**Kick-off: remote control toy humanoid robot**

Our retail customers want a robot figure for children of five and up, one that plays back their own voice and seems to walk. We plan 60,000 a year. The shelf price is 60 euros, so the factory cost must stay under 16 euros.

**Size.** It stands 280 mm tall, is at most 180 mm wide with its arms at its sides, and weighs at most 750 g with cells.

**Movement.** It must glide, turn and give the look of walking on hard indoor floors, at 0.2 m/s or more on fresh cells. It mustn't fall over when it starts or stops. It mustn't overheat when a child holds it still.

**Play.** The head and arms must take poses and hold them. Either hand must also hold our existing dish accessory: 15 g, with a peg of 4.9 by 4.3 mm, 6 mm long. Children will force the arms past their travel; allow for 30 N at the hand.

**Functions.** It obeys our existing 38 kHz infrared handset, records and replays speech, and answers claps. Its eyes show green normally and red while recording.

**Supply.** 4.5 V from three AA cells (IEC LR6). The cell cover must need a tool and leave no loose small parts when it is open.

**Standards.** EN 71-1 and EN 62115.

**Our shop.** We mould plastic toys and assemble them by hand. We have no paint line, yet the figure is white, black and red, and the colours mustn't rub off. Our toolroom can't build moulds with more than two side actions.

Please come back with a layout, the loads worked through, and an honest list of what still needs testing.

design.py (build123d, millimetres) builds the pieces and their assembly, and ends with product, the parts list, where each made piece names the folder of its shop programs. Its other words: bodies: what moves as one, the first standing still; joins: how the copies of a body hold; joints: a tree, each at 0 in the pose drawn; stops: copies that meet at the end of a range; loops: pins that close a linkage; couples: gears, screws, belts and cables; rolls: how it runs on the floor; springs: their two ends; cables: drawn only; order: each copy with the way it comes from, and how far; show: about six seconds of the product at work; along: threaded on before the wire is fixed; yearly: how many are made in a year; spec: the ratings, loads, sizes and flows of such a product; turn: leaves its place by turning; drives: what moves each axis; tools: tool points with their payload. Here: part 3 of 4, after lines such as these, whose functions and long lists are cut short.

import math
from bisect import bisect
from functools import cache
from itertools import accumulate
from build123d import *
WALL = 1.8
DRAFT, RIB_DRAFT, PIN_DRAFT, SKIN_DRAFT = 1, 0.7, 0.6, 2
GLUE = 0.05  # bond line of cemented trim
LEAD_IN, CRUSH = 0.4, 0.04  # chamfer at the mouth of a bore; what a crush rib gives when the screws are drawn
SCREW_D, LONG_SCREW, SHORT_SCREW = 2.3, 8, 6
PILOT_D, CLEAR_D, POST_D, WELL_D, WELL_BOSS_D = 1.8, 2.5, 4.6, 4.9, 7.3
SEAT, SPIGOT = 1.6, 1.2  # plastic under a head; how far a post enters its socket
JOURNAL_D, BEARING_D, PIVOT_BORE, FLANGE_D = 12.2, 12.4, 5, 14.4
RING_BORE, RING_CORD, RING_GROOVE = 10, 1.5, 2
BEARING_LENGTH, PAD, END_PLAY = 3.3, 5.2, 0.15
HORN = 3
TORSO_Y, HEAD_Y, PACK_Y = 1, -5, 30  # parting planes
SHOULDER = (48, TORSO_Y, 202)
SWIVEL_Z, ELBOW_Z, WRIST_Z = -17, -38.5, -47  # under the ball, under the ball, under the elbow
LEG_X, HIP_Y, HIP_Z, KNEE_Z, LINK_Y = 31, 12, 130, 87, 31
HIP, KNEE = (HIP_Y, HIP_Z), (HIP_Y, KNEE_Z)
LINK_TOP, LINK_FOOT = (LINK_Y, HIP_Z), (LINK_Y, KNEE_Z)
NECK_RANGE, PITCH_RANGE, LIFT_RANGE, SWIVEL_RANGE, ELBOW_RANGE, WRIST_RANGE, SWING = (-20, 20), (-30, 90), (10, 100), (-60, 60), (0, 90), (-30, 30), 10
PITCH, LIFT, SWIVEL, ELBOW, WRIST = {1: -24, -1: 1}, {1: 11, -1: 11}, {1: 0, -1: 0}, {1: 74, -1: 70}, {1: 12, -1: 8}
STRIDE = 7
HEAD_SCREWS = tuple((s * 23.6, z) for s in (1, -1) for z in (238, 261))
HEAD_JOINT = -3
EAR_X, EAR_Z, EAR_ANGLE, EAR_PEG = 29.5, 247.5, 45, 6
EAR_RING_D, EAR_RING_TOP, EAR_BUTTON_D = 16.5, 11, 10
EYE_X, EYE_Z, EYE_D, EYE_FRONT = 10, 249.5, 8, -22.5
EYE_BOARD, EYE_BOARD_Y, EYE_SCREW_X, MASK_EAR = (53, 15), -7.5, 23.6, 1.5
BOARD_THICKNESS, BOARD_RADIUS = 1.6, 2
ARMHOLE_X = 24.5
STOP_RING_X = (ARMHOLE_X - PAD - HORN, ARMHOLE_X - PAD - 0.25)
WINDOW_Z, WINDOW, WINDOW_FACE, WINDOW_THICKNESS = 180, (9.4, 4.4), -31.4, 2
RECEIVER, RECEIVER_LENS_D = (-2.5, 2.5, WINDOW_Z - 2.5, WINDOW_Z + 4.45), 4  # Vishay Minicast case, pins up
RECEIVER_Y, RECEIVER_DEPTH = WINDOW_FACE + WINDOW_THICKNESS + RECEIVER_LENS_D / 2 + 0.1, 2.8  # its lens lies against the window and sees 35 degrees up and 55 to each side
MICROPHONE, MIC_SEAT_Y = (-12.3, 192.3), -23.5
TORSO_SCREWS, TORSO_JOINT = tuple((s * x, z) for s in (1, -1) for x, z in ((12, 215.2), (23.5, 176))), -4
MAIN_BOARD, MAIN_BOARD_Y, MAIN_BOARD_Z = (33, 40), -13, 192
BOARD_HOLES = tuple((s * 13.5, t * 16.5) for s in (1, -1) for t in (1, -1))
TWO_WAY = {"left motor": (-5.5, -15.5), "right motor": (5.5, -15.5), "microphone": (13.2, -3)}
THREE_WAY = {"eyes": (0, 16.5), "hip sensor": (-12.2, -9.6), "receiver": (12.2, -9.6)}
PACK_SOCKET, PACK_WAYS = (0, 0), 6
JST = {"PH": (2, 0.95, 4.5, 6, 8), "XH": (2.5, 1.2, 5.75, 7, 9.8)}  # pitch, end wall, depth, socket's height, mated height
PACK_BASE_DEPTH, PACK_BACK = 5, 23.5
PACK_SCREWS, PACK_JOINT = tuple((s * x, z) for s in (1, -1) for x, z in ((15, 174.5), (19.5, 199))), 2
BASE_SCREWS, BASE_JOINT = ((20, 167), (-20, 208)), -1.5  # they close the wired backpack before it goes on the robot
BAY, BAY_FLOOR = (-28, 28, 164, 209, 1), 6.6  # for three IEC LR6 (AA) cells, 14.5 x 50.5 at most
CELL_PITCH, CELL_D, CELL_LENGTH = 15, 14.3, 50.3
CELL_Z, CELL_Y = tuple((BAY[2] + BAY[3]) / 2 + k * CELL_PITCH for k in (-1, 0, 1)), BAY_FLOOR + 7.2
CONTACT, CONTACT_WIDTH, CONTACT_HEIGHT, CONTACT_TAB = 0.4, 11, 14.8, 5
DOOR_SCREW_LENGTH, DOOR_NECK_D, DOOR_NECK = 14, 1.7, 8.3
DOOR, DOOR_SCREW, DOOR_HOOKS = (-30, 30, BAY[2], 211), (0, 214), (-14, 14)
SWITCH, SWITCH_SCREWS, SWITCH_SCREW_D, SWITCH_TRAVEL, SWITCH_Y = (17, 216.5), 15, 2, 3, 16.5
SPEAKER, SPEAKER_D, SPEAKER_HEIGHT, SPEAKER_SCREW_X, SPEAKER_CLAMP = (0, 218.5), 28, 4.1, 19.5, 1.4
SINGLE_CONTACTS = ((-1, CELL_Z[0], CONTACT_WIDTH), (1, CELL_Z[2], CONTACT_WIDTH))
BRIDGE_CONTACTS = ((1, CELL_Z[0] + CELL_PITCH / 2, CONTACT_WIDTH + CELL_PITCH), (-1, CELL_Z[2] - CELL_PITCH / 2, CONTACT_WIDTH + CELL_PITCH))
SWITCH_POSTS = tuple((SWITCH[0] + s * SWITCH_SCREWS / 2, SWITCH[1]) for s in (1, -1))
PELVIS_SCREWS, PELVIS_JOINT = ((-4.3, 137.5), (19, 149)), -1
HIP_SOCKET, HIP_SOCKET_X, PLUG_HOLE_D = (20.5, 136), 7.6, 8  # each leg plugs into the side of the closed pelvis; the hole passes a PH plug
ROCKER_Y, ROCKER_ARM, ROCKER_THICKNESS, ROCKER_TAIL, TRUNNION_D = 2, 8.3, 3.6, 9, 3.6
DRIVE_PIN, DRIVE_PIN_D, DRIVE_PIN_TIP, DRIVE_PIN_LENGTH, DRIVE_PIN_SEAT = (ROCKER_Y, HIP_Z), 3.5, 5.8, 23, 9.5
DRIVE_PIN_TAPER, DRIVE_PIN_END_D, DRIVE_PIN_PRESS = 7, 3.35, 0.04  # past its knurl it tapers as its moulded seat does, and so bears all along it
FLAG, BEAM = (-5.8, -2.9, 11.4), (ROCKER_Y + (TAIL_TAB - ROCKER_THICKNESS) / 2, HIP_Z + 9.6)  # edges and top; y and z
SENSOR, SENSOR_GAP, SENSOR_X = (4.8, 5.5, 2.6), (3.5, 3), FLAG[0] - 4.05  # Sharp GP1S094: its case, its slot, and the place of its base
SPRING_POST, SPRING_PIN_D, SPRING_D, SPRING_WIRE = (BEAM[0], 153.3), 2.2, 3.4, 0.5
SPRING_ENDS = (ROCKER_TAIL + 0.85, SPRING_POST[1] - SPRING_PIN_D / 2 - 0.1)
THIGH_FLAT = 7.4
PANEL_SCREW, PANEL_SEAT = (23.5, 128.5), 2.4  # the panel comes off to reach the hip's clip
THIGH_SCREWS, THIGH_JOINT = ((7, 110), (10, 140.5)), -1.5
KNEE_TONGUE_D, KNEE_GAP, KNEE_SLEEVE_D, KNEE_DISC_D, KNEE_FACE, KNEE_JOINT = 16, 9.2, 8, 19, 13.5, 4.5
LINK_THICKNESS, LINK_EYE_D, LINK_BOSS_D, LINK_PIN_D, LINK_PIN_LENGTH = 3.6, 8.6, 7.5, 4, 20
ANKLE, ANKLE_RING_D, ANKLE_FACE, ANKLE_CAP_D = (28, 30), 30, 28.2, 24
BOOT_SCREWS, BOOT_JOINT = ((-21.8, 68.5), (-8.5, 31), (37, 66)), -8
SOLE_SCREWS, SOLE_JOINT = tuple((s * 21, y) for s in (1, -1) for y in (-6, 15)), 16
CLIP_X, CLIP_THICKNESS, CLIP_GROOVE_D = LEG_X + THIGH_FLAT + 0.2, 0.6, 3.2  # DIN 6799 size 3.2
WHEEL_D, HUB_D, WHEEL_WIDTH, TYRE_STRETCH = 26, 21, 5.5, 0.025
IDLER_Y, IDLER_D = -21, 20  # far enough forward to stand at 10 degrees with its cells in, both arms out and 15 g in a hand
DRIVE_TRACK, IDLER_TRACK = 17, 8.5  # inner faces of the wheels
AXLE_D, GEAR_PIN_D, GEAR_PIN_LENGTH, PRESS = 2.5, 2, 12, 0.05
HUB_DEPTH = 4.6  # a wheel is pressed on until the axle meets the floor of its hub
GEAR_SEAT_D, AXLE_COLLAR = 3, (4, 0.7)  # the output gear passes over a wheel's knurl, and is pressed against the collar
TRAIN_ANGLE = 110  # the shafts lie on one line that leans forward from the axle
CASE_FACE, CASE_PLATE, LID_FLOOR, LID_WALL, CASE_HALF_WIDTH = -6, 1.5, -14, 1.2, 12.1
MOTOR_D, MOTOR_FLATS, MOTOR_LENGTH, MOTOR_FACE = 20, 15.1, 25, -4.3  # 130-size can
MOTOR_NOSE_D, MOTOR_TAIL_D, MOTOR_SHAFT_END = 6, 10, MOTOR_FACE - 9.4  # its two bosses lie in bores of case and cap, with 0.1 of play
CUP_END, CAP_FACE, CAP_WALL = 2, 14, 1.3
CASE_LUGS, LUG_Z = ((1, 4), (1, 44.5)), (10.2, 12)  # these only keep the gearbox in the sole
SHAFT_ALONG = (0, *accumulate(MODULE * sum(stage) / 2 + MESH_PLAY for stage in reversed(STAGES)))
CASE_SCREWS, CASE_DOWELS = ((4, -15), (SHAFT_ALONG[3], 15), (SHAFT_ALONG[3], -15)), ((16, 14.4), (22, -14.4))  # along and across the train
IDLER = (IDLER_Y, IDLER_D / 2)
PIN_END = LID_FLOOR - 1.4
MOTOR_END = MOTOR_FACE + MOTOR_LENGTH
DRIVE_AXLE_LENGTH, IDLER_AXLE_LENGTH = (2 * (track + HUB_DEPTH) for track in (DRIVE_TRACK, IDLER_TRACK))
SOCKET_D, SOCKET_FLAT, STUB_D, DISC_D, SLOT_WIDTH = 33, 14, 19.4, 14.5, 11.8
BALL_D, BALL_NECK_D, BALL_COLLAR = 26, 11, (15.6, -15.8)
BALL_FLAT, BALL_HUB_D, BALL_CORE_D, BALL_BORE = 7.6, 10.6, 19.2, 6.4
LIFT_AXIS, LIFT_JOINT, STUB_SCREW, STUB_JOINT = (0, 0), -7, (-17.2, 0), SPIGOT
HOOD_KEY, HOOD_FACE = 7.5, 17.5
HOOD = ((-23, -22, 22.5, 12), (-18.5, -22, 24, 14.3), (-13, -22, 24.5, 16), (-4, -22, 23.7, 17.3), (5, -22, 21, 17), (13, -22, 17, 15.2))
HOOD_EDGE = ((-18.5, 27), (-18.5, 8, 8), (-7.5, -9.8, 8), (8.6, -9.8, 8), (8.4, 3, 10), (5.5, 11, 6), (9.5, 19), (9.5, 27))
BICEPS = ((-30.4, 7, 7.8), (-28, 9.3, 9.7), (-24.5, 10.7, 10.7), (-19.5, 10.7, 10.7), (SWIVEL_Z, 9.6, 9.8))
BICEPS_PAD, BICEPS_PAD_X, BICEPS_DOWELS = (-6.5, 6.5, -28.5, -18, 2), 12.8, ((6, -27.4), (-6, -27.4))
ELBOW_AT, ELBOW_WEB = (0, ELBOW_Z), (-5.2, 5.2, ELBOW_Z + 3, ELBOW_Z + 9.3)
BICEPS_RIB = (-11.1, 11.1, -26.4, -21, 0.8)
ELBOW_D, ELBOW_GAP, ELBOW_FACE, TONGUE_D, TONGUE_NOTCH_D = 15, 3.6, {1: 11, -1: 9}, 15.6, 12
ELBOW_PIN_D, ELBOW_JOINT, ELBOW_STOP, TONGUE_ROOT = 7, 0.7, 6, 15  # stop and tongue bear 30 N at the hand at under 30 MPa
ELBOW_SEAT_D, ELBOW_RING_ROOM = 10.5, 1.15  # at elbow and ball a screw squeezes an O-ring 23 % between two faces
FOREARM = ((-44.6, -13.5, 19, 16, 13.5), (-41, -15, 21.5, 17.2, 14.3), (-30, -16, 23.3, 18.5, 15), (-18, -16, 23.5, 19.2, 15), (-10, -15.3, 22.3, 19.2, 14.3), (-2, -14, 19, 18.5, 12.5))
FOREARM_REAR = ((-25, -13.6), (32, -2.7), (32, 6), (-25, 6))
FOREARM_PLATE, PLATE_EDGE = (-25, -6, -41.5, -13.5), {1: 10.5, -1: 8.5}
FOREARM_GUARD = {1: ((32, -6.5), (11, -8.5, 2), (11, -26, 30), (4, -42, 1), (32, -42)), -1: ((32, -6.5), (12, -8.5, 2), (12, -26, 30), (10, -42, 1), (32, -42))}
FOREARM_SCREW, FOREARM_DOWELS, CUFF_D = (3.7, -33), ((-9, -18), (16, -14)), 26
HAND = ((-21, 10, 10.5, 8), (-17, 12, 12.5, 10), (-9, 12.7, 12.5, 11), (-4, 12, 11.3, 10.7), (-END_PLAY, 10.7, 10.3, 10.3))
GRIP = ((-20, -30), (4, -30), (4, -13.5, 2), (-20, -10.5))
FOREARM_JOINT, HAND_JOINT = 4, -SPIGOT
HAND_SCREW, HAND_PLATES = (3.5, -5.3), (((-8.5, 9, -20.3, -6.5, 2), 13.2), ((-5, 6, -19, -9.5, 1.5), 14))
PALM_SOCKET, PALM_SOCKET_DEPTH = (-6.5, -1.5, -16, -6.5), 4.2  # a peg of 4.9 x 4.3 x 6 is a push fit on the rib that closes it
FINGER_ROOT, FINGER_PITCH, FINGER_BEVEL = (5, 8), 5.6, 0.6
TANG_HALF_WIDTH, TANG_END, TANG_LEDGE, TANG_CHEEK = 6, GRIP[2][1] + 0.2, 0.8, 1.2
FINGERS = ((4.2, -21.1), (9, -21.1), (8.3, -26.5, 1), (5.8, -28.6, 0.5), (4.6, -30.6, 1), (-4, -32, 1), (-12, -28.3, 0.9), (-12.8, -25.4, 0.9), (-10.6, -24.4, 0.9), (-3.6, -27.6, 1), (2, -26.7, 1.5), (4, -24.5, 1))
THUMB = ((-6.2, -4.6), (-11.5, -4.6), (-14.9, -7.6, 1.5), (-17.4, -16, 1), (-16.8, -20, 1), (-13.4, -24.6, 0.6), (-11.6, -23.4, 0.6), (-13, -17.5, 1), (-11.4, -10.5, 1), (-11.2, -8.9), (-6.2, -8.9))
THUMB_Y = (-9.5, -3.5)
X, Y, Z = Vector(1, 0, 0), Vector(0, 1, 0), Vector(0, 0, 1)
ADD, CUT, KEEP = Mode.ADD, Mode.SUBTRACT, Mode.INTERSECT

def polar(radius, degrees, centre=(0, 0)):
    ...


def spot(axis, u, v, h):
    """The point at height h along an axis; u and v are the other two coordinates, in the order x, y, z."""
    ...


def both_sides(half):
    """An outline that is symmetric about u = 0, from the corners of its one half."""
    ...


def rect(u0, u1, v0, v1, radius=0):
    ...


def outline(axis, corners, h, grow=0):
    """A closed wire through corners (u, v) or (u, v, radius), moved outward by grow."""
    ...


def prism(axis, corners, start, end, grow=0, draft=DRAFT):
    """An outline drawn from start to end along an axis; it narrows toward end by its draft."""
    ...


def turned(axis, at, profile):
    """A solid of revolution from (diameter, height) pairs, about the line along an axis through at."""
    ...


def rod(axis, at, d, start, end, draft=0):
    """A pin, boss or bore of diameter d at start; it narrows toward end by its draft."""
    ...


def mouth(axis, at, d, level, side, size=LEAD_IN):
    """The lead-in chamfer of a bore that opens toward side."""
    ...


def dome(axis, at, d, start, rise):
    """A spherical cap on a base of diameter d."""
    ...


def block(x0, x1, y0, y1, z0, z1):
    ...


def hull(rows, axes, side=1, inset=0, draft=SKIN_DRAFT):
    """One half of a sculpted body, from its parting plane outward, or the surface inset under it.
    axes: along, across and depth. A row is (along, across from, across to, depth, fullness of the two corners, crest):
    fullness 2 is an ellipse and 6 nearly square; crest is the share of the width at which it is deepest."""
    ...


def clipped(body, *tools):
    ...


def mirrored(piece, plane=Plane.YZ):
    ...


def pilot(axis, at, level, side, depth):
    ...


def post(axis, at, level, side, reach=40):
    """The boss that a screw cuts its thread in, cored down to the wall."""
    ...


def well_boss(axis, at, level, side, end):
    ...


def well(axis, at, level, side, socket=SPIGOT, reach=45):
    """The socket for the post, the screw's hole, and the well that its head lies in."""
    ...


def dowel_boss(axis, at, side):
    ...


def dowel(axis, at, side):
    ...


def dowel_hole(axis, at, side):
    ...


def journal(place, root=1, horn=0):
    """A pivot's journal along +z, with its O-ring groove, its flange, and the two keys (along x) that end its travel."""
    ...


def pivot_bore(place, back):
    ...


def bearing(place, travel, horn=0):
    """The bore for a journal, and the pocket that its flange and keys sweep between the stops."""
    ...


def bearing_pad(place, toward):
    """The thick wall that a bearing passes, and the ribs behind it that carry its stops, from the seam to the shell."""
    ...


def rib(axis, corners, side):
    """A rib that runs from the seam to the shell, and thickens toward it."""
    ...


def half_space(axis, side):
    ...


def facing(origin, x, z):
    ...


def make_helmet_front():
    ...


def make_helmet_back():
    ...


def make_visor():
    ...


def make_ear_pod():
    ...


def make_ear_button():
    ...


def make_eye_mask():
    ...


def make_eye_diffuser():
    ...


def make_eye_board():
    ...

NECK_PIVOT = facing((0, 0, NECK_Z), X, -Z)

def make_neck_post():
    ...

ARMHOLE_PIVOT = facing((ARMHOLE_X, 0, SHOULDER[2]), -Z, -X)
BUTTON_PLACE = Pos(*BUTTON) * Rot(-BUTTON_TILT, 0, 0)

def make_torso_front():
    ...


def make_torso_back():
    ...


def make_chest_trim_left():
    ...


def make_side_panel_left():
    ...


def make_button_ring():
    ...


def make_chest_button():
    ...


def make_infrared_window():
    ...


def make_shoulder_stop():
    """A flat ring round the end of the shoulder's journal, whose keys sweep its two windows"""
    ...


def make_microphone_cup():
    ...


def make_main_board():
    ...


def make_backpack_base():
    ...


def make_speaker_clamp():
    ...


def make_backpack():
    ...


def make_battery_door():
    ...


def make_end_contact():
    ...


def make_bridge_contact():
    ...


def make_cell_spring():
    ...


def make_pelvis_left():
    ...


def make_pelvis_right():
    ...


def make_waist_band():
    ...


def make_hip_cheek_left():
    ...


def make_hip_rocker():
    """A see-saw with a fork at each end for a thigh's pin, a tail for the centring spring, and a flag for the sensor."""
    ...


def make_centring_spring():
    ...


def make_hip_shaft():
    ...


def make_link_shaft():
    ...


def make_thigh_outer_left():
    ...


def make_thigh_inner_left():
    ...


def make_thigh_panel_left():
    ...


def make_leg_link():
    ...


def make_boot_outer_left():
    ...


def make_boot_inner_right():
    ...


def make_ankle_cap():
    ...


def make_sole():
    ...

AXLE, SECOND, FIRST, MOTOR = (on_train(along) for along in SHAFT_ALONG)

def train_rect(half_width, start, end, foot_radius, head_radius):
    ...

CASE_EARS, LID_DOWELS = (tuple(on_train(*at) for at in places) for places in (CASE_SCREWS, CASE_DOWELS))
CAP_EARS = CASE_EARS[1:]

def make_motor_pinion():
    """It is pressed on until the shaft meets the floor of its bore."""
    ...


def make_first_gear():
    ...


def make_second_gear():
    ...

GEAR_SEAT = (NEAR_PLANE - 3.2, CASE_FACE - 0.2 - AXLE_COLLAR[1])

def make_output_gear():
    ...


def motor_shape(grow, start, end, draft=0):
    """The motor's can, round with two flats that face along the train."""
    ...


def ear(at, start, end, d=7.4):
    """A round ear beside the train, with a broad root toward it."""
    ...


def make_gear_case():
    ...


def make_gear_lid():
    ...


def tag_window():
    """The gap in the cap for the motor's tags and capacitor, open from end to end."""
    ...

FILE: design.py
@cache
def make_motor_cap():
    """It centres the motor's rear boss and presses the can's face on the gear case."""
    with BuildPart() as part:
        add(motor_shape(0.3 + CAP_WALL, CAP_FACE, MOTOR_END + CAP_WALL, DRAFT))
        add([solid for at in CASE_SCREWS[1:] for solid in ear(at, CAP_FACE, CAP_FACE + SEAT)])
        add([rod("x", at, WELL_BOSS_D - 0.3, CAP_FACE, CAP_FACE - SPIGOT) for at in CAP_EARS])
        add([motor_shape(0.33, CAP_FACE - 2, MOTOR_END, DRAFT), tag_window()], mode=CUT)
        add([rod("x", MOTOR, MOTOR_TAIL_D + 0.1, MOTOR_END - 1, MOTOR_END + 3), mouth("x", MOTOR, MOTOR_TAIL_D + 0.1, MOTOR_END, -1)], mode=CUT)
        add([turned("x", at, [(POST_D + 0.7, CAP_FACE - SPIGOT - 0.1), (POST_D + 0.1, CAP_FACE - 0.8), (POST_D + 0.1, CAP_FACE), (CLEAR_D, CAP_FACE), (CLEAR_D, CAP_FACE + 3)]) for at in CAP_EARS], mode=CUT)
    return part.part


def wheel(rim):
    """A dished wheel along x on a rim of (diameter, height) pairs, with a hub that is pressed on the axle."""
    with BuildPart() as part:
        add(turned("x", (0, 0), rim))
        add(rod("x", (0, 0), rim[-1][0] - 3, WHEEL_WIDTH + 0.1, 1.5, DRAFT).cut(rod("x", (0, 0), 6.2, 1, 7, DRAFT)), mode=CUT)
        add(turned("x", (0, 0), [(AXLE_D + 0.6, -0.01), (AXLE_D - PRESS, 0.3), (AXLE_D - PRESS, HUB_DEPTH)]), mode=CUT)
    return part.part


def make_drive_wheel():
    return wheel([(HUB_D + 2, 0), (HUB_D + 2, 0.9), (HUB_D, 0.9), (HUB_D - 0.1, WHEEL_WIDTH)])


def make_tyre():
    with BuildPart() as part:
        add(turned("x", (0, 0), [(WHEEL_D - 0.8, 0.9), (WHEEL_D, 1.4), (WHEEL_D - 0.08, WHEEL_WIDTH - 0.5), (WHEEL_D - 0.8, WHEEL_WIDTH)]))
        add(rod("x", (0, 0), HUB_D * (1 - TYRE_STRETCH), 0, 6, PIN_DRAFT), mode=CUT)
    return part.part


def make_idler_wheel():
    return wheel([(IDLER_D, 0), (IDLER_D - 0.12, WHEEL_WIDTH - 0.4), (IDLER_D - 0.8, WHEEL_WIDTH)])


def pin_profile(d, length, chamfer=0.25):
    return [(d - 2 * chamfer, 0), (d, chamfer), (d, length - chamfer), (d - 2 * chamfer, length)]


def pin(*sizes):
    return turned("z", (0, 0), pin_profile(*sizes))


def rocker_pin_profile():
    return [*pin_profile(DRIVE_PIN_D, DRIVE_PIN_LENGTH, LEAD_IN)[:2], (DRIVE_PIN_D, DRIVE_PIN_LENGTH - DRIVE_PIN_TAPER), *pin_profile(DRIVE_PIN_END_D, DRIVE_PIN_LENGTH)[2:]]


def make_rocker_pin():
    return turned("z", (0, 0), rocker_pin_profile())


def drive_axle_profile():
    start, shoulder = (DRIVE_AXLE_LENGTH / 2 + x for x in GEAR_SEAT)
    collar, thickness = AXLE_COLLAR
    return [(AXLE_D - 0.5, 0), (AXLE_D, 0.25), (AXLE_D, start - 0.2), (GEAR_SEAT_D, start + 0.2), (GEAR_SEAT_D, shoulder), (collar, shoulder), (collar, shoulder + thickness),
            (AXLE_D, shoulder + thickness), (AXLE_D, DRIVE_AXLE_LENGTH - 0.25), (AXLE_D - 0.5, DRIVE_AXLE_LENGTH)]


def make_drive_axle():
    return turned("z", (0, 0), drive_axle_profile())


def make_idler_axle():
    return pin(AXLE_D, IDLER_AXLE_LENGTH)


# ---------------------------------------------------------------- arms
STUB_END = ARMHOLE_X - SHOULDER[0]
SHOULDER_PIVOT = facing((STUB_END, 0, 0), -Z, -X)
SWIVEL_PIVOT = facing((0, 0, SWIVEL_Z), Y, -Z)
SOCKET_FLOOR = SOCKET_FLAT - WALL


def shoulder_body(side, inset=0):
    with BuildPart() as body:
        add(dome("y", (0, 0), SOCKET_D - 2 * inset, 0, side * (SOCKET_D / 2 - inset)))
        stub = [(STUB_D - 2 * inset, -6), (STUB_D - 2 * inset, STUB_END + 3.7), (STUB_D - 4 - 2 * inset, STUB_END + 0.25 + inset), (4, STUB_END + inset)]
        add(clipped(turned("x", (0, 0), stub), half_space("y", side)))
        add(block(-20, 20, side * (SOCKET_FLAT - inset), side * 20, -20, 20), mode=CUT)
    return body.part


def hood_key(grow=0):
    half = HOOD_KEY / 2 + grow
    return rect(-half, half, -half, half, 1)


def neck_slot(side):
    """The slot in which the ball's neck swings out to the side; its two ends are the stops."""
    low, high = (lift - 90 for lift in LIFT_RANGE)
    edge = lambda turn, way, out: polar(BALL_NECK_D / 2, turn + way * 90, polar(out, turn))
    corners = [edge(low, -1, 4), edge(low, -1, 20), polar(29, (low + high) / 2), edge(high, 1, 20), edge(high, 1, 4)]
    half = SLOT_WIDTH / 2
    return Solid.make_loft([outline("y", corners, side * y, grow) for y, grow in ((-1, 0.02), (half - 1.6, -0.07), (half - 0.5, -0.55), (half, -1.6))], ruled=True)


def shoulder_notches(side):
    return [neck_slot(side), pivot_bore(SHOULDER_PIVOT, 0.6)]


def shoulder_half(side, boss):
    """Half of the socket that the ball turns in, with half of the journal on which the whole arm swings forward."""
    with BuildPart() as room:
        add(shoulder_body(side, WALL))
        add([boss, rib("y", rect(STUB_END, STUB_SCREW[0], -2, 2), side)], mode=CUT)
    with BuildPart() as part:
        add(shoulder_body(side))
        add([clipped(journal(SHOULDER_PIVOT, horn=HORN), half_space("y", side)), prism("y", hood_key(), side * 13.5, side * (SOCKET_FLAT + 1.5), draft=0)])
        add(room.part, mode=CUT)
        add(shoulder_notches(side), mode=CUT)
    return part.part


@cache
def make_shoulder_front_left():
    with BuildPart() as part:
        add(shoulder_half(-1, rod("y", STUB_SCREW, POST_D, STUB_JOINT, -20, -RIB_DRAFT)))
        add([rod("y", LIFT_AXIS, POST_D, LIFT_JOINT, -SOCKET_FLOOR - 0.5, -RIB_DRAFT), rod("y", STUB_SCREW, POST_D, STUB_JOINT, 0)])
        add([pilot("y", LIFT_AXIS, LIFT_JOINT, 1, 7.2), pilot("y", STUB_SCREW, STUB_JOINT, 1, 7.2)], mode=CUT)
    return part.part


@cache
def make_shoulder_back_left():
    with BuildPart() as part:
        add(shoulder_half(1, well_boss("y", STUB_SCREW, STUB_JOINT, 1, 20)))
        add(rod("y", LIFT_AXIS, ELBOW_PIN_D, 0.2 - SOCKET_FLOOR, SOCKET_FLOOR + 0.5, -PIN_DRAFT))  # the ball's axle
        add([well("y", STUB_SCREW, STUB_JOINT, 1), well("y", LIFT_AXIS, LIFT_JOINT, 1, SOCKET_FLOOR + LIFT_JOINT)], mode=CUT)
    return part.part


def ball_bore():
    return rod("z", (0, 0), BALL_BORE, SWIVEL_Z - PAD - HORN - 1.5, -BALL_CORE_D / 2 - 1.6, PIN_DRAFT)


@cache
def make_shoulder_ball():
    """One moulding with its neck and the upper arm's journal. Where the socket hides it, it is cut flat and cored out between spokes."""
    (collar, top), front = BALL_COLLAR, ELBOW_RING_ROOM - SOCKET_FLOOR
    with BuildPart() as pockets:
        for s in (1, -1):
            add(rod("y", LIFT_AXIS, BALL_CORE_D, s * (BALL_FLAT + 0.5), s, DRAFT))
            add([prism("y", spoke, s * 0.5, s * 9, draft=PIN_DRAFT) for spoke in (rect(-12, 12, -0.8, 0.8), rect(-0.8, 0.8, 0, 12), rect(-3.8, -2, -12, 0), rect(2, 3.8, -12, 0))], mode=CUT)
    with BuildPart() as part:
        add([dome("y", LIFT_AXIS, BALL_D, 0, s * BALL_D / 2) for s in (1, -1)])
        add([block(-15, 15, s * BALL_FLAT, s * 15, -15, 15) for s in (1, -1)], mode=CUT)
        add(pockets.part, mode=CUT)
        add(turned("y", LIFT_AXIS, [(BALL_HUB_D - 0.3, front), (BALL_HUB_D, 0), (BALL_HUB_D - 0.3, SOCKET_FLOOR - 0.02)]))
        add(turned("z", (0, 0), [(BALL_NECK_D, -BALL_CORE_D / 2 - 0.6), (BALL_NECK_D, top + 0.12), (collar, top), (collar, SWIVEL_Z + 0.22), (JOURNAL_D - 1, SWIVEL_Z + 0.1)]))
        add(journal(SWIVEL_PIVOT, 0.5, HORN))
        add([ball_bore(), rod("y", LIFT_AXIS, ELBOW_PIN_D + 0.17, -SOCKET_FLOOR, SOCKET_FLOOR, -PIN_DRAFT), mouth("y", LIFT_AXIS, ELBOW_PIN_D + 0.65, SOCKET_FLOOR, 1)], mode=CUT)
    return part.part


def hood_outline():
    return prism("y", HOOD_EDGE, 1, -20)


def hood_body(inset=0):
    return hull(tuple((*row, 3.2, 2.9) for row in HOOD), "xzy", -1, inset)


@cache
def make_shoulder_cover_a():
    """The front of the left shoulder and the back of the right one."""
    with BuildPart() as part:
        add(hood_body())
        add(hood_body(WALL), mode=CUT)
        add(hood_outline(), mode=KEEP)
        add(turned("y", LIFT_AXIS, [(11, -SOCKET_FLAT - GLUE), (DISC_D + 1.4, -16.2), (DISC_D + 0.8, -HOOD_FACE)]))
        add(prism("y", hood_key(GLUE), -13, -20, draft=0), mode=CUT)
    return part.part


def make_shoulder_disc():
    return turned("y", (0, 0), [(HOOD_KEY - 0.6, 1.5), (HOOD_KEY, 1.2), (HOOD_KEY, 0), (DISC_D, 0), (DISC_D - 0.3, -1.2), (DISC_D - 2.4, -1.3), (DISC_D - 2.8, -2), (DISC_D - 3.6, -2.2)])


def make_shoulder_eyelet():
    # The rear disc lets a driver through to the screw in the ball's axle
    with BuildPart() as part:
        add(make_shoulder_disc())
        add(rod("y", (0, 0), WELL_D + 0.1, 2, -3), mode=CUT)
    return part.part


def biceps_body(side, inset=0):
    return hull(tuple((z, -depth, depth, width, 4, 4) for z, depth, width in BICEPS), "zyx", side, inset)

def elbow_gap(side):
    """The room for the forearm's tongue, between the seam and a cheek."""
    return prism("x", rect(*ELBOW_WEB[:3], BICEPS[0][0] + 0.3), -side * 2, side * ELBOW_GAP)


def swivel_bearing():
    return bearing(SWIVEL_PIVOT, SWIVEL_RANGE, HORN)


def upper_arm_half(side, bore):
    with BuildPart() as room:
        add(biceps_body(side, WALL))
        add([rib("x", rect(-15, 15, SWIVEL_Z - BEARING_LENGTH - 0.2, SWIVEL_Z), side), *(dowel_boss("x", at, side) for at in BICEPS_DOWELS)], mode=CUT)
        add(prism("x", rect(-2.8, 2.8, SWIVEL_Z - PAD - HORN, SWIVEL_Z), side * JOURNAL_D / 2, side * 15, draft=-DRAFT), mode=CUT)  # the swivel's stop
    with BuildPart() as stop:  # the elbow's stop
        add(prism("x", rect(-ELBOW_STOP / 2, ELBOW_STOP / 2, ELBOW_Z + 3, ELBOW_Z + 9), 0, side * (ELBOW_GAP + 0.2), draft=0))
        add(rod("x", ELBOW_AT, TONGUE_NOTCH_D + 0.3, -5, 5), mode=CUT)
    with BuildPart() as part:
        add(biceps_body(side))
        add(elbow_gap(side), mode=CUT)
        add([rod("x", ELBOW_AT, ELBOW_D, side * ELBOW_GAP, side * ELBOW_FACE[side], DRAFT), prism("x", rect(*ELBOW_WEB), side * ELBOW_GAP, side * 7.6, -0.1, 3)])
        add([prism("x", rect(*BICEPS_RIB), 0, side * 2.6, draft=10), stop.part])
        if side > 0:
            add(prism("x", rect(*BICEPS_PAD), 7, BICEPS_PAD_X, draft=12))
        add(room.part, mode=CUT)
        add([swivel_bearing(), rod("x", ELBOW_AT, bore, side * (ELBOW_FACE[side] + 0.1), side * (ELBOW_GAP + WALL), DRAFT)], mode=CUT)
    return part.part


@cache
def make_upper_arm_outer():
    with BuildPart() as part:
        add(upper_arm_half(1, 11.5))
        add(turned("x", ELBOW_AT, [(POST_D - 0.2, 8), (POST_D, ELBOW_GAP + 1), (ELBOW_PIN_D, ELBOW_GAP + 1), (ELBOW_PIN_D, ELBOW_JOINT)]))
        add([pilot("x", ELBOW_AT, ELBOW_JOINT, -1, 8), *(dowel_hole("x", at, 1) for at in BICEPS_DOWELS)], mode=CUT)
    return part.part


@cache
def make_upper_arm_inner():
    with BuildPart() as part:
        add(upper_arm_half(-1, 10))
        thrust, seat = END_PLAY - ELBOW_GAP, ELBOW_JOINT - SEAT
        add([dowel("x", at, -1) for at in BICEPS_DOWELS])
        add(turned("x", ELBOW_AT, [(ELBOW_SEAT_D, -ELBOW_GAP - 1), (ELBOW_SEAT_D, thrust), (ELBOW_PIN_D, thrust), (ELBOW_PIN_D - 0.09, ELBOW_JOINT)]))
        add(turned("x", ELBOW_AT, [(CLEAR_D, 2), (CLEAR_D, seat), (WELL_D, seat), (WELL_D + 0.12, -6)]), mode=CUT)
    return part.part


def make_elbow_cap():
    with BuildPart() as part:
        add([turned("x", (0, 0), [(10.7, -2), (11.3, -1.6), (11.3, 0), (ELBOW_D, 0), (ELBOW_D, 0.8)]), dome("x", (0, 0), ELBOW_D, 0.8, 3)])
        add(turned("x", (0, 0), [(8.8, -2.1), (8.6, 0.8), (4, 1.8)]), mode=CUT)
    return part.part


WRIST_PIVOT = facing((0, 0, WRIST_Z), Y, Z)


def forearm_skin(side, inset=0):
    return hull(tuple((z, top, bottom, outer if side > 0 else inner, 2.7, 2.6 if side > 0 else 2.1, 0.46) for z, top, bottom, outer, inner in FOREARM), "zyx", side, inset)


def forearm_body(side, inset=0):
    with BuildPart() as body:
        add(forearm_skin(side, inset))
        if not inset:
            add(clipped(forearm_skin(side, -1.1), prism("x", rect(*FOREARM_PLATE), -side, side * PLATE_EDGE[side]), prism("x", FOREARM_GUARD[side], -side, side * 25)))
            cuff = [(CUFF_D, -43.5), (CUFF_D - 0.4, -45.5), (CUFF_D - 2.6, -45.7), (CUFF_D - 3, WRIST_Z + 0.4), (4, WRIST_Z - 0.15)]
            add(clipped(turned("z", (0, 0), cuff), half_space("x", side)))
        add(prism("x", FOREARM_REAR, -side, side * 25, inset, -DRAFT), mode=CUT)
    return body.part


def forearm_half(side, boss):
    with BuildPart() as room:
        add(forearm_body(side, WALL))
        add([boss, *(dowel_boss("x", at, side) for at in FOREARM_DOWELS), *bearing_pad(WRIST_PIVOT, X * side)[1:]], mode=CUT)
        add([rib("x", rect(s * (TONGUE_ROOT / 2 - 2.2), s * (TONGUE_ROOT / 2 - 1), -15, -5), side) for s in (1, -1)], mode=CUT)  # these carry the tongue into the shell
    with BuildPart() as tongue:
        thickness = side * (ELBOW_GAP - END_PLAY)
        add([rod("x", (0, 0), TONGUE_D, 0, thickness, DRAFT), prism("x", rect(-TONGUE_ROOT / 2, TONGUE_ROOT / 2, -11, -2), 0, thickness)])
        add(prism("x", rect(-10, ELBOW_STOP / 2, -ELBOW_STOP / 2, 10), 0, side * 4, draft=-PIN_DRAFT).cut(rod("x", (0, 0), TONGUE_NOTCH_D, -side, side * 5, DRAFT)), mode=CUT)
        add([rod("x", (0, 0), ELBOW_PIN_D + 0.15, -side, side * 4, -PIN_DRAFT), rod("x", (0, 0), ELBOW_SEAT_D, ELBOW_GAP - ELBOW_RING_ROOM, 5)], mode=CUT)
    with BuildPart() as part:
        add(forearm_body(side))
        add(tongue.part)
        add(room.part, mode=CUT)
        add(bearing(WRIST_PIVOT, WRIST_RANGE), mode=CUT)
    return part.part


@cache
def make_forearm_outer_left():
    with BuildPart() as part:
        add(forearm_half(1, post("x", FOREARM_SCREW, FOREARM_JOINT, -1)))
        add([dowel_hole("x", at, 1) for at in FOREARM_DOWELS], mode=CUT)
    return part.part


@cache
def make_forearm_inner_left():
    with BuildPart() as part:
        add(forearm_half(-1, well_boss("x", FOREARM_SCREW, FOREARM_JOINT, -1, -20)))
        add([well_boss("x", FOREARM_SCREW, FOREARM_JOINT, -1, 0), *(dowel("x", at, -1) for at in FOREARM_DOWELS)])
        add(well("x", FOREARM_SCREW, FOREARM_JOINT, -1), mode=CUT)
    return part.part


HAND_PIVOT = facing((0, 0, 0), Y, Z)


def hand_body(side, inset=0):
    with BuildPart() as body:
        add(hull(tuple((z, -height, height, back if side > 0 else palm, 3.4, 3.4) for z, height, back, palm in HAND), "zyx", side, inset))
        if side < 0:
            add(grip(inset), mode=CUT)
    return body.part


def hand_half(side, *bosses):
    with BuildPart() as room:
        add(hand_body(side, WALL))
        add(bosses, mode=CUT)
    with BuildPart() as part:
        add(hand_body(side))
        add(clipped(journal(HAND_PIVOT), half_space("x", side)))
        if side > 0:
            add([prism("x", rect(*plate), 8.5, top, draft=11) for plate, top in HAND_PLATES])
        add(room.part, mode=CUT)
        add(pivot_bore(HAND_PIVOT, -0.3), mode=CUT)
    return part.part


def finger_notch():
    half = TANG_HALF_WIDTH + 2 * GLUE
    return prism("x", rect(-half, half, -23, TANG_END + 2 * GLUE), 0, FINGER_ROOT[1] + GLUE, draft=PIN_DRAFT)


def grip(inset=0):
    return prism("y", GRIP, -20, 20, inset, 0)


def palm_openings():
    """The slot for the thumb, and the socket for a hand-held accessory."""
    return [prism("x", rect(*THUMB_Y, THUMB[-1][1], THUMB[0][1]), THUMB[0][0] + 0.5, -14, GLUE, -PIN_DRAFT), prism("x", rect(*PALM_SOCKET), 1, -PALM_SOCKET_DEPTH, draft=PIN_DRAFT)]


@cache
def make_hand_back_left():
    middle = sum(PALM_SOCKET[:2]) / 2
    walls = [rect(-15, 15, GRIP[2][1] + 0.2, GRIP[2][1] + 1.8), rect(middle - 0.7, middle + 0.7, GRIP[2][1] + 1, PALM_SOCKET[3])]  # they close the grip and the palm's socket
    cheeks = [rect(s * (TANG_HALF_WIDTH - TANG_LEDGE), s * (TANG_HALF_WIDTH + TANG_CHEEK), HAND[0][0], TANG_END + 0.5) for s in (1, -1)]
    with BuildPart() as part:
        add(hand_half(1, post("x", HAND_SCREW, HAND_JOINT, -1), *(rib("x", wall, 1) for wall in walls + cheeks)))
        add([grip(), finger_notch()], mode=CUT)
    return part.part


@cache
def make_palm_left():
    with BuildPart() as part:
        thumb_socket = prism("x", rect(-14, THUMB_Y[1] + 1.8, -14, 0), THUMB[0][0], -15, draft=-DRAFT)
        sleeve = rib("x", rect(PALM_SOCKET[0] - 1.2, PALM_SOCKET[1] + 2, PALM_SOCKET[2], PALM_SOCKET[3] + 1.2), -1)
        add(hand_half(-1, well_boss("x", HAND_SCREW, HAND_JOINT, -1, -15), thumb_socket, sleeve))
        add([well("x", HAND_SCREW, HAND_JOINT, -1), *palm_openings()], mode=CUT)
    return part.part


def finger_ends():
    return prism("z", rect(-20, 20, 0.1 - 2 * FINGER_PITCH, 2 * FINGER_PITCH - 0.1), -20, -35)


@cache
def make_fingers():
    steps = ((0, -FINGER_BEVEL), (FINGER_BEVEL, 0), (FINGER_PITCH - FINGER_BEVEL, 0))
    sections = [outline("y", FINGERS, k * FINGER_PITCH + y, grow) for k in range(-2, 3) for y, grow in steps][:-2]
    with BuildPart() as part:
        add(Solid.make_loft(sections, ruled=True))
        add(finger_ends(), mode=KEEP)
        add(prism("z", rect(*FINGER_ROOT, -TANG_HALF_WIDTH, TANG_HALF_WIDTH), FINGERS[0][1] - 1, TANG_END, draft=PIN_DRAFT))
    return part.part


def make_thumb():
    return prism("y", THUMB, THUMB_Y[1], THUMB_Y[0], draft=PIN_DRAFT)


# The other side's pieces are mirror images
def make_chest_trim_right():
    return mirrored(make_chest_trim_left())


def make_side_panel_right():
    return mirrored(make_side_panel_left())


def make_hip_cheek_right():
    return mirrored(make_hip_cheek_left())


def make_thigh_outer_right():
    return mirrored(make_thigh_outer_left())


def make_thigh_inner_right():
    return mirrored(make_thigh_inner_left())


def make_thigh_panel_right():
    return mirrored(make_thigh_panel_left())


def make_boot_outer_right():
    return mirrored(make_boot_outer_left())


def make_shoulder_front_right():
    return mirrored(make_shoulder_front_left())


def make_shoulder_back_right():
    return mirrored(make_shoulder_back_left())


def make_forearm_outer_right():
    return mirrored(make_forearm_outer_left())


def make_forearm_inner_right():
    return mirrored(make_forearm_inner_left())


def make_hand_back_right():
    return mirrored(make_hand_back_left())


def make_palm_right():
    return mirrored(make_palm_left())


def make_boot_inner_left():
    return mirrored(make_boot_inner_right())


def make_shoulder_cover_b():
    return mirrored(make_shoulder_cover_a(), Plane.XZ)


# ---------------------------------------------------------------- bought parts
def tapping_screw(length, d=SCREW_D):
    return turned("z", (0, 0), [(0.2 * d, -length), (d, 0.8 * d - length), (d, 0), (1.9 * d, 0), (1.9 * d, 0.48 * d), (1.3 * d, 0.83 * d)])


def make_door_screw():
    with BuildPart() as part:
        add(tapping_screw(DOOR_SCREW_LENGTH))
        add(rod("z", (0, 0), 3, 0, -DOOR_NECK).cut(rod("z", (0, 0), DOOR_NECK_D, 1, -DOOR_SCREW_LENGTH)), mode=CUT)
    return part.part


def make_switch_screw():
    return tapping_screw(SHORT_SCREW, SWITCH_SCREW_D)


def make_long_screw():
    return tapping_screw(LONG_SCREW)


def make_short_screw():
    return tapping_screw(SHORT_SCREW)


def o_ring(bore):
    return Solid.make_torus((bore + RING_CORD) / 2, RING_CORD / 2)


def make_friction_ring():
    return o_ring(RING_BORE)


def make_elbow_ring():
    return o_ring(ELBOW_PIN_D)


def make_e_clip():
    return rod("z", (0, 0), 7, 0, CLIP_THICKNESS).cut(rod("z", (0, 0), CLIP_GROOVE_D, -1, 1), block(0, 4, -1.35, 1.35, -1, 1))


def make_gear_pin():
    return pin(GEAR_PIN_D, GEAR_PIN_LENGTH)


def make_link_pin():
    return pin(LINK_PIN_D, LINK_PIN_LENGTH, 0.4)


def make_cell():
    return turned("z", (0, 0), [(CELL_D - 0.8, 0), (CELL_D, 0.5), (CELL_D, CELL_LENGTH - 1.7), (CELL_D - 0.8, CELL_LENGTH - 1.2), (5.1, CELL_LENGTH - 1.2), (5.1, CELL_LENGTH)])


def make_motor():
    with BuildPart() as part:
        add(motor_shape(0, MOTOR_FACE, MOTOR_END))
        add([rod("x", MOTOR, MOTOR_TAIL_D, MOTOR_END, MOTOR_END + 2), rod("x", MOTOR, MOTOR_NOSE_D, MOTOR_FACE, MOTOR_FACE - 1.6)])
        add([prism("x", train_rect(4, SHAFT_ALONG[3], SHAFT_ALONG[3] + MOTOR_FLATS / 2 + 1.6, 0, 0), MOTOR_END - 3.5, MOTOR_END - 0.5, draft=0)])  # the room of its tags and capacitor
        add(rod("x", MOTOR, 2.06, MOTOR_FACE - 2, MOTOR_END + 1), mode=CUT)
    return part.part


def make_motor_shaft():
    return rod("x", (0, 0), 2, MOTOR_SHAFT_END, MOTOR_END + 0.9)


def make_switch():
    """An SS-12F15 slide switch; its mounting plate lies under z = 0."""
    with BuildPart() as part:
        add([block(-9.8, 9.8, -2.75, 2.75, -0.5, 0), block(-5.2, 5.2, -2.75, 2.75, -5.5, 0)])
        add([block(x - 0.5, x + 0.5, -0.2, 0.2, -8.5, -5) for x in (-3, 0, 3)])
        add([rod("z", (s * SWITCH_SCREWS / 2, 0), SWITCH_SCREW_D + 0.2, -1, 1) for s in (1, -1)], mode=CUT)
        add([block(-4.5, 4.5, -2.1, 2.1, -3, -0.5), block(-3.1, 3.1, -1.6, 1.6, -1, 1)], mode=CUT)
    return part.part


def make_switch_slider():
    return block(-3, 3, -2.05, 2.05, -2.95, -0.55).fuse(block(-1.5, 1.5, -1.5, 1.5, -1, 8))


def make_speaker():
    return turned("z", (0, 0), [(14, 2 - SPEAKER_HEIGHT), (14, -0.6), (SPEAKER_D - 4, 0), (SPEAKER_D, 0), (SPEAKER_D, 2), (SPEAKER_D - 3, 2), (10, 0.6), (0, 1.4)])


def make_microphone():
    return rod("z", (0, 0), 6, 0, 2.7)


def make_infrared_receiver():
    with BuildPart() as part:
        add([prism("y", rect(*RECEIVER), RECEIVER_Y, RECEIVER_Y + RECEIVER_DEPTH, draft=0), dome("y", (0, WINDOW_Z), RECEIVER_LENS_D, RECEIVER_Y, -RECEIVER_LENS_D / 2)])
    return part.part


def make_hip_sensor():
    """Its base lies on x = 0, and its beam crosses the slot along y, 0.75 under the tips."""
    (height, length, width), (depth, gap) = SENSOR, SENSOR_GAP
    return block(0, height, -length / 2, length / 2, -width / 2, width / 2).cut(block(height - depth, height + 1, -gap / 2, gap / 2, -width, width))


def plug_outline(ways, series, grow=0):
    """The section of a JST housing, with the rib that keys it."""
    pitch, end, depth, *_ = JST[series]
    half, back, front, rib = pitch * ways / 2 + end - 0.55 + grow, 0.55 - depth / 2, depth / 2 - 1.05, depth / 2 - 0.45
    return both_sides([(half, back), (half, front), (0.5, front), (0.5, rib)])


def socket(ways, series="PH"):
    pitch, end, depth, height, _ = JST[series]
    half = pitch * ways / 2 + end
    return block(-half, half, -depth / 2, depth / 2, 0, height).cut(prism("z", plug_outline(ways, series), 1.5, height + 1, draft=0))


def plug(ways, series="PH"):
    pitch, end, depth, _, mated = JST[series]
    half = pitch * ways / 2 + end
    return prism("z", plug_outline(ways, series, PRESS / 2), 1.5, mated - 1, draft=0).fuse(block(-half, half, -depth / 2, depth / 2, mated - 1.2, mated))


def make_power_socket():
    return socket(PACK_WAYS, "XH")


def make_power_plug():
    return plug(PACK_WAYS, "XH")


def make_two_way_socket():
    return socket(2)


def make_two_way_plug():
    return plug(2)


def make_three_way_socket():
    return socket(3)


def make_three_way_plug():
    return plug(3)


# ---------------------------------------------------------------- where everything stands
SIDES = LEFT, RIGHT = 1, -1
HALF_TURN = Rot(0, 0, 180)
THIGH_LENGTH = HIP_Z - KNEE_Z
BODY = Pos(0, 0, THIGH_LENGTH * (math.cos(math.radians(STRIDE)) - 1))  # the stride lowers the hips
TORSO_AT, HEAD_AT, PACK_AT = (BODY * Pos(0, y, 0) for y in (TORSO_Y, HEAD_Y, PACK_Y))


def along(axis, at, level, side=1):
    """The place of a screw, pin or ring whose +z points along an axis."""
    return Location(Plane(spot(axis, *at, level), z_dir=spot(axis, 0, 0, side)))


def swung(side, pivot):
    return BODY * Pos(side * LEG_X, *pivot) * Rot(-side * STRIDE, 0, 0) * Pos(0, -pivot[0], -pivot[1])


THIGH_AT, LINK_AT = ({s: swung(s, pivot) for s in SIDES} for pivot in (HIP, LINK_TOP))
BOOT_AT = {s: Pos(s * LEG_X, -s * THIGH_LENGTH * math.sin(math.radians(STRIDE)), 0) for s in SIDES}
ROCKER_TILT, ROCKER_SWING = (math.degrees(math.asin((HIP_Y - ROCKER_Y) * math.sin(math.radians(angle)) / ROCKER_ARM)) for angle in (STRIDE, SWING))
ROCKER_AT = BODY * Pos(0, ROCKER_Y, HIP_Z) * Rot(0, -ROCKER_TILT, 0)
SPRING_FOOT, SPRING_HEAD = (ROCKER_AT * Pos(0, SPRING_POST[0] - ROCKER_Y, SPRING_ENDS[0])).position, (BODY * Pos(0, SPRING_POST[0], SPRING_ENDS[1])).position

SHOULDER_AT = {s: BODY * Pos(s * SHOULDER[0], *SHOULDER[1:]) * Rot(-PITCH[s], 0, 0) for s in SIDES}
BALL_AT = {s: SHOULDER_AT[s] * Rot(0, -s * LIFT[s], 0) for s in SIDES}
UPPER_ARM_AT = {s: BALL_AT[s] * Rot(0, 0, s * SWIVEL[s]) for s in SIDES}
FOREARM_AT = {s: UPPER_ARM_AT[s] * Pos(0, 0, ELBOW_Z) * Rot(-ELBOW[s], 0, 0) for s in SIDES}
HAND_AT = {s: FOREARM_AT[s] * Pos(0, 0, WRIST_Z) * Rot(0, 0, s * WRIST[s]) for s in SIDES}
HANDED = {LEFT: Location(), RIGHT: HALF_TURN}  # turns a left piece that is symmetric front to back into the right one

EAR_AT = {s: HEAD_AT * Pos(s * EAR_X, 0, EAR_Z) * Rot(EAR_ANGLE - 90, 0, 0) * HANDED[s] for s in SIDES}
MAIN_BOARD_AT = TORSO_AT * facing((0, MAIN_BOARD_Y, MAIN_BOARD_Z), -X, Y)
EYE_BOARD_AT = HEAD_AT * facing((0, EYE_BOARD_Y, EYE_Z), X, -Y)
SOCKET_AT = {name: MAIN_BOARD_AT * Pos(*at, BOARD_THICKNESS) for name, at in {**TWO_WAY, **THREE_WAY, "backpack": PACK_SOCKET}.items()}
HIP_SOCKET_AT = {s: BODY * facing((s * HIP_SOCKET_X, *HIP_SOCKET), Y, X * s) for s in SIDES}
EYE_SOCKET_AT = EYE_BOARD_AT * Rot(0, 180, 0)
TWO_WAY_AT, THREE_WAY_AT = [*map(SOCKET_AT.get, TWO_WAY), *HIP_SOCKET_AT.values()], [*map(SOCKET_AT.get, THREE_WAY), EYE_SOCKET_AT]
STOP_RING_AT = {LEFT: TORSO_AT * ARMHOLE_PIVOT, RIGHT: TORSO_AT * Pos(-sum(STOP_RING_X), 0, 0) * ARMHOLE_PIVOT}
SWITCH_AT = PACK_AT * facing((SWITCH[0], SWITCH_Y, SWITCH[1]), X, Y)
MICROPHONE_AT = TORSO_AT * along("y", MICROPHONE, MIC_SEAT_Y)
CELL_WAYS, CELL_END = tuple(zip(CELL_Z, (1, -1, 1))), BAY[1] - CONTACT


def contact_place(side, z):
    return PACK_AT * facing((side * BAY[1], BAY_FLOOR, z), Z * side, X * -side)


def gear_place(side, shaft):
    return BOOT_AT[side] * Pos(0, *shaft) * Rot(TRAIN_ANGLE, 0, 0)


if __name__ == "__main__":
    long_screw, ring = make_long_screw(), make_friction_ring()
    ring_seat = Pos(0, 0, BEARING_LENGTH / 2)
    assembly = Compound(children=[
        TORSO_AT * make_torso_front(),  # Torso front-1
        TORSO_AT * make_torso_back(),  # Torso back-1
        TORSO_AT * make_chest_trim_left(),  # Chest trim left-1
        TORSO_AT * make_chest_trim_right(),  # Chest trim right-1
        TORSO_AT * make_side_panel_left(),  # Side panel left-1
        TORSO_AT * make_side_panel_right(),  # Side panel right-1
        TORSO_AT * BUTTON_PLACE * make_button_ring(),  # Button ring-1
        TORSO_AT * BUTTON_PLACE * make_chest_button(),  # Chest button-1
        TORSO_AT * make_infrared_window(),  # Infrared window-1
        TORSO_AT * make_infrared_receiver(),  # Infrared receiver-1
        *[STOP_RING_AT[s] * make_shoulder_stop() for s in SIDES],  # Shoulder stop
        MICROPHONE_AT * make_microphone_cup(),  # Microphone cup-1
        MICROPHONE_AT * Pos(0, 0, 1) * make_microphone(),  # Microphone-1
        MAIN_BOARD_AT * make_main_board(),  # Main board-1
        SOCKET_AT["backpack"] * make_power_socket(),  # Power socket-1
        SOCKET_AT["backpack"] * make_power_plug(),  # Power plug-1
        *[place * make_two_way_socket() for place in TWO_WAY_AT],  # Two way socket
        *[place * make_two_way_plug() for place in TWO_WAY_AT],  # Two way plug
        *[place * make_three_way_socket() for place in THREE_WAY_AT],  # Three way socket
        *[place * make_three_way_plug() for place in THREE_WAY_AT],  # Three way plug
        *[MAIN_BOARD_AT * Pos(*at, BOARD_THICKNESS) * long_screw for at in BOARD_HOLES],  # Board screw
        *[TORSO_AT * along("y", at, TORSO_JOINT + SEAT) * long_screw for at in TORSO_SCREWS],  # Torso screw

        PACK_AT * make_backpack_base(),  # Backpack base-1
        PACK_AT * make_backpack(),  # Backpack-1
        PACK_AT * make_battery_door(),  # Battery door-1
        PACK_AT * along("y", SPEAKER, -1) * make_speaker(),  # Speaker-1
        PACK_AT * facing((SPEAKER[0], 1, SPEAKER[1]), X, Y) * make_speaker_clamp(),  # Speaker clamp-1
        SWITCH_AT * make_switch(),  # Switch-1
        SWITCH_AT * Pos(SWITCH_TRAVEL / 2, 0, 0) * make_switch_slider(),  # Switch slider-1
        *[contact_place(s, z) * make_end_contact() for s, z, _ in SINGLE_CONTACTS],  # End contact
        *[contact_place(s, z) * make_bridge_contact() for s, z, _ in BRIDGE_CONTACTS],  # Bridge contact
        *[PACK_AT * along("x", (CELL_Y, z), -way * CELL_END, way) * make_cell_spring() for z, way in CELL_WAYS],  # Cell spring
        *[PACK_AT * along("x", (CELL_Y, z), way * (CELL_END - CELL_LENGTH), way) * make_cell() for z, way in CELL_WAYS],  # Cell
        *[PACK_AT * along("y", (s * SPEAKER_SCREW_X, SPEAKER[1]), 1 + SPEAKER_CLAMP) * make_short_screw() for s in SIDES],  # Speaker screw
        *[PACK_AT * along("y", at, SWITCH_Y - 0.5, -1) * make_switch_screw() for at in SWITCH_POSTS],  # Switch screw
        *[PACK_AT * along("y", at, PACK_JOINT + SEAT) * long_screw for at in PACK_SCREWS],  # Backpack screw
        *[PACK_AT * along("y", at, BASE_JOINT - SEAT, -1) * long_screw for at in BASE_SCREWS],  # Base screw
        PACK_AT * along("y", DOOR_SCREW, PACK_BACK) * make_door_screw(),  # Door screw-1

        HEAD_AT * make_helmet_front(),  # Helmet front-1
        HEAD_AT * make_helmet_back(),  # Helmet back-1
        HEAD_AT * make_visor(),  # Visor-1
        HEAD_AT * make_eye_mask(),  # Eye mask-1
        HEAD_AT * facing((0, EYE_FRONT, EYE_Z), X, -Y) * make_eye_diffuser(),  # Eye diffuser-1
        EYE_BOARD_AT * make_eye_board(),  # Eye board-1
        *[EAR_AT[s] * make_ear_pod() for s in SIDES],  # Ear pod
        *[EAR_AT[s] * Pos(EAR_RING_TOP - 1.6, 0, 0) * make_ear_button() for s in SIDES],  # Ear button
        TORSO_AT * make_neck_post(),  # Neck post-1
        TORSO_AT * NECK_PIVOT * ring_seat * ring,  # Neck ring-1
        *[HEAD_AT * along("y", (s * EYE_SCREW_X, EYE_Z), EYE_BOARD_Y) * long_screw for s in SIDES],  # Eye screw
        *[HEAD_AT * along("y", at, HEAD_JOINT + SEAT) * long_screw for at in HEAD_SCREWS],  # Helmet screw

        BODY * make_pelvis_left(),  # Pelvis left-1
        BODY * make_pelvis_right(),  # Pelvis right-1
        BODY * make_waist_band(),  # Waist band-1
        BODY * make_hip_cheek_left(),  # Hip cheek left-1
        BODY * make_hip_cheek_right(),  # Hip cheek right-1
        ROCKER_AT * make_hip_rocker(),  # Hip rocker-1
        Location(Plane(SPRING_FOOT, z_dir=SPRING_HEAD - SPRING_FOOT)) * make_centring_spring(),  # Centring spring-1
        BODY * along("x", HIP, 0) * make_hip_shaft(),  # Hip shaft-1
        BODY * along("x", LINK_TOP, 0) * make_link_shaft(),  # Link shaft-1
        BODY * Pos(SENSOR_X, *BEAM) * make_hip_sensor(),  # Hip sensor-1
        *[BODY * facing((s * CLIP_X, *HIP), -Z, X * s) * make_e_clip() for s in SIDES],  # Hip clip
        *[BODY * along("x", at, PELVIS_JOINT + SEAT) * long_screw for at in PELVIS_SCREWS],  # Pelvis screw

        THIGH_AT[LEFT] * make_thigh_outer_left(),  # Thigh outer left-1
        THIGH_AT[LEFT] * make_thigh_inner_left(),  # Thigh inner left-1
        THIGH_AT[LEFT] * Pos(THIGH_FLAT, 0, 0) * make_thigh_panel_left(),  # Thigh panel left-1
        THIGH_AT[RIGHT] * make_thigh_outer_right(),  # Thigh outer right-1
        THIGH_AT[RIGHT] * make_thigh_inner_right(),  # Thigh inner right-1
        THIGH_AT[RIGHT] * Pos(-THIGH_FLAT, 0, 0) * make_thigh_panel_right(),  # Thigh panel right-1
        *[THIGH_AT[s] * along("x", at, s * (THIGH_JOINT + SEAT), s) * long_screw for s in SIDES for at in THIGH_SCREWS],  # Thigh screw
        *[THIGH_AT[s] * along("x", DRIVE_PIN, s * (DRIVE_PIN_TIP - LEG_X), s) * make_rocker_pin() for s in SIDES],  # Rocker pin
        *[THIGH_AT[s] * along("x", PANEL_SCREW, s * (THIGH_FLAT + PANEL_SEAT), s) * long_screw for s in SIDES],  # Panel screw
        *[LINK_AT[s] * make_leg_link() for s in SIDES],  # Leg link
        *[BOOT_AT[s] * along("x", LINK_FOOT, -LINK_PIN_LENGTH / 2) * make_link_pin() for s in SIDES],  # Link pin
        BOOT_AT[LEFT] * make_boot_outer_left(),  # Boot outer left-1
        BOOT_AT[LEFT] * make_boot_inner_left(),  # Boot inner left-1
        BOOT_AT[RIGHT] * make_boot_outer_right(),  # Boot outer right-1
        BOOT_AT[RIGHT] * make_boot_inner_right(),  # Boot inner right-1
        *[BOOT_AT[s] * Pos(s * ANKLE_FACE, *ANKLE) * HANDED[s] * make_ankle_cap() for s in SIDES],  # Ankle cap
        *[BOOT_AT[s] * make_sole() for s in SIDES],  # Sole
        *[BOOT_AT[s] * along("x", at, -s * (BOOT_JOINT + SEAT), -s) * long_screw for s in SIDES for at in BOOT_SCREWS],  # Boot screw
        *[BOOT_AT[s] * along("x", KNEE, s * (KNEE_JOINT - SEAT), -s) * long_screw for s in SIDES],  # Knee screw
        *[BOOT_AT[s] * along("z", at, SOLE_JOINT - SEAT, -1) * long_screw for s in SIDES for at in SOLE_SCREWS],  # Sole screw

        *[BOOT_AT[s] * make_gear_case() for s in SIDES],  # Gear case
        *[BOOT_AT[s] * make_gear_lid() for s in SIDES],  # Gear lid
        *[BOOT_AT[s] * make_motor_cap() for s in SIDES],  # Motor cap
        *[BOOT_AT[s] * make_motor() for s in SIDES],  # Motor
        *[gear_place(s, MOTOR) * make_motor_shaft() for s in SIDES],  # Motor shaft
        *[gear_place(s, MOTOR) * make_motor_pinion() for s in SIDES],  # Motor pinion
        *[gear_place(s, FIRST) * make_first_gear() for s in SIDES],  # First gear
        *[gear_place(s, SECOND) * make_second_gear() for s in SIDES],  # Second gear
        *[gear_place(s, AXLE) * make_output_gear() for s in SIDES],  # Output gear
        *[BOOT_AT[s] * along("x", at, PIN_END) * make_gear_pin() for s in SIDES for at in (FIRST, SECOND)],  # Gear pin
        *[BOOT_AT[s] * along("x", AXLE, -DRIVE_AXLE_LENGTH / 2) * make_drive_axle() for s in SIDES],  # Drive axle
        *[BOOT_AT[s] * along("x", IDLER, -IDLER_AXLE_LENGTH / 2) * make_idler_axle() for s in SIDES],  # Idler axle
        *[BOOT_AT[s] * Pos(t * DRIVE_TRACK, *AXLE) * HANDED[t] * make_drive_wheel() for s in SIDES for t in SIDES],  # Drive wheel
        *[BOOT_AT[s] * Pos(t * DRIVE_TRACK, *AXLE) * HANDED[t] * make_tyre() for s in SIDES for t in SIDES],  # Tyre
        *[BOOT_AT[s] * Pos(t * IDLER_TRACK, *IDLER) * HANDED[t] * make_idler_wheel() for s in SIDES for t in SIDES],  # Idler wheel
        *[BOOT_AT[s] * along("x", at, CASE_FACE - SEAT, -1) * long_screw for s in SIDES for at in CASE_EARS],  # Lid screw
        *[BOOT_AT[s] * along("x", at, CAP_FACE + SEAT) * long_screw for s in SIDES for at in CAP_EARS],  # Cap screw
        *[BOOT_AT[s] * along("z", at, LUG_Z[1]) * long_screw for s in SIDES for at in CASE_LUGS],  # Case screw

        SHOULDER_AT[LEFT] * make_shoulder_front_left(),  # Shoulder front left-1
        SHOULDER_AT[LEFT] * make_shoulder_back_left(),  # Shoulder back left-1
        SHOULDER_AT[RIGHT] * make_shoulder_front_right(),  # Shoulder front right-1
        SHOULDER_AT[RIGHT] * make_shoulder_back_right(),  # Shoulder back right-1
        *[SHOULDER_AT[s] * HANDED[s] * make_shoulder_cover_a() for s in SIDES],  # Shoulder cover A
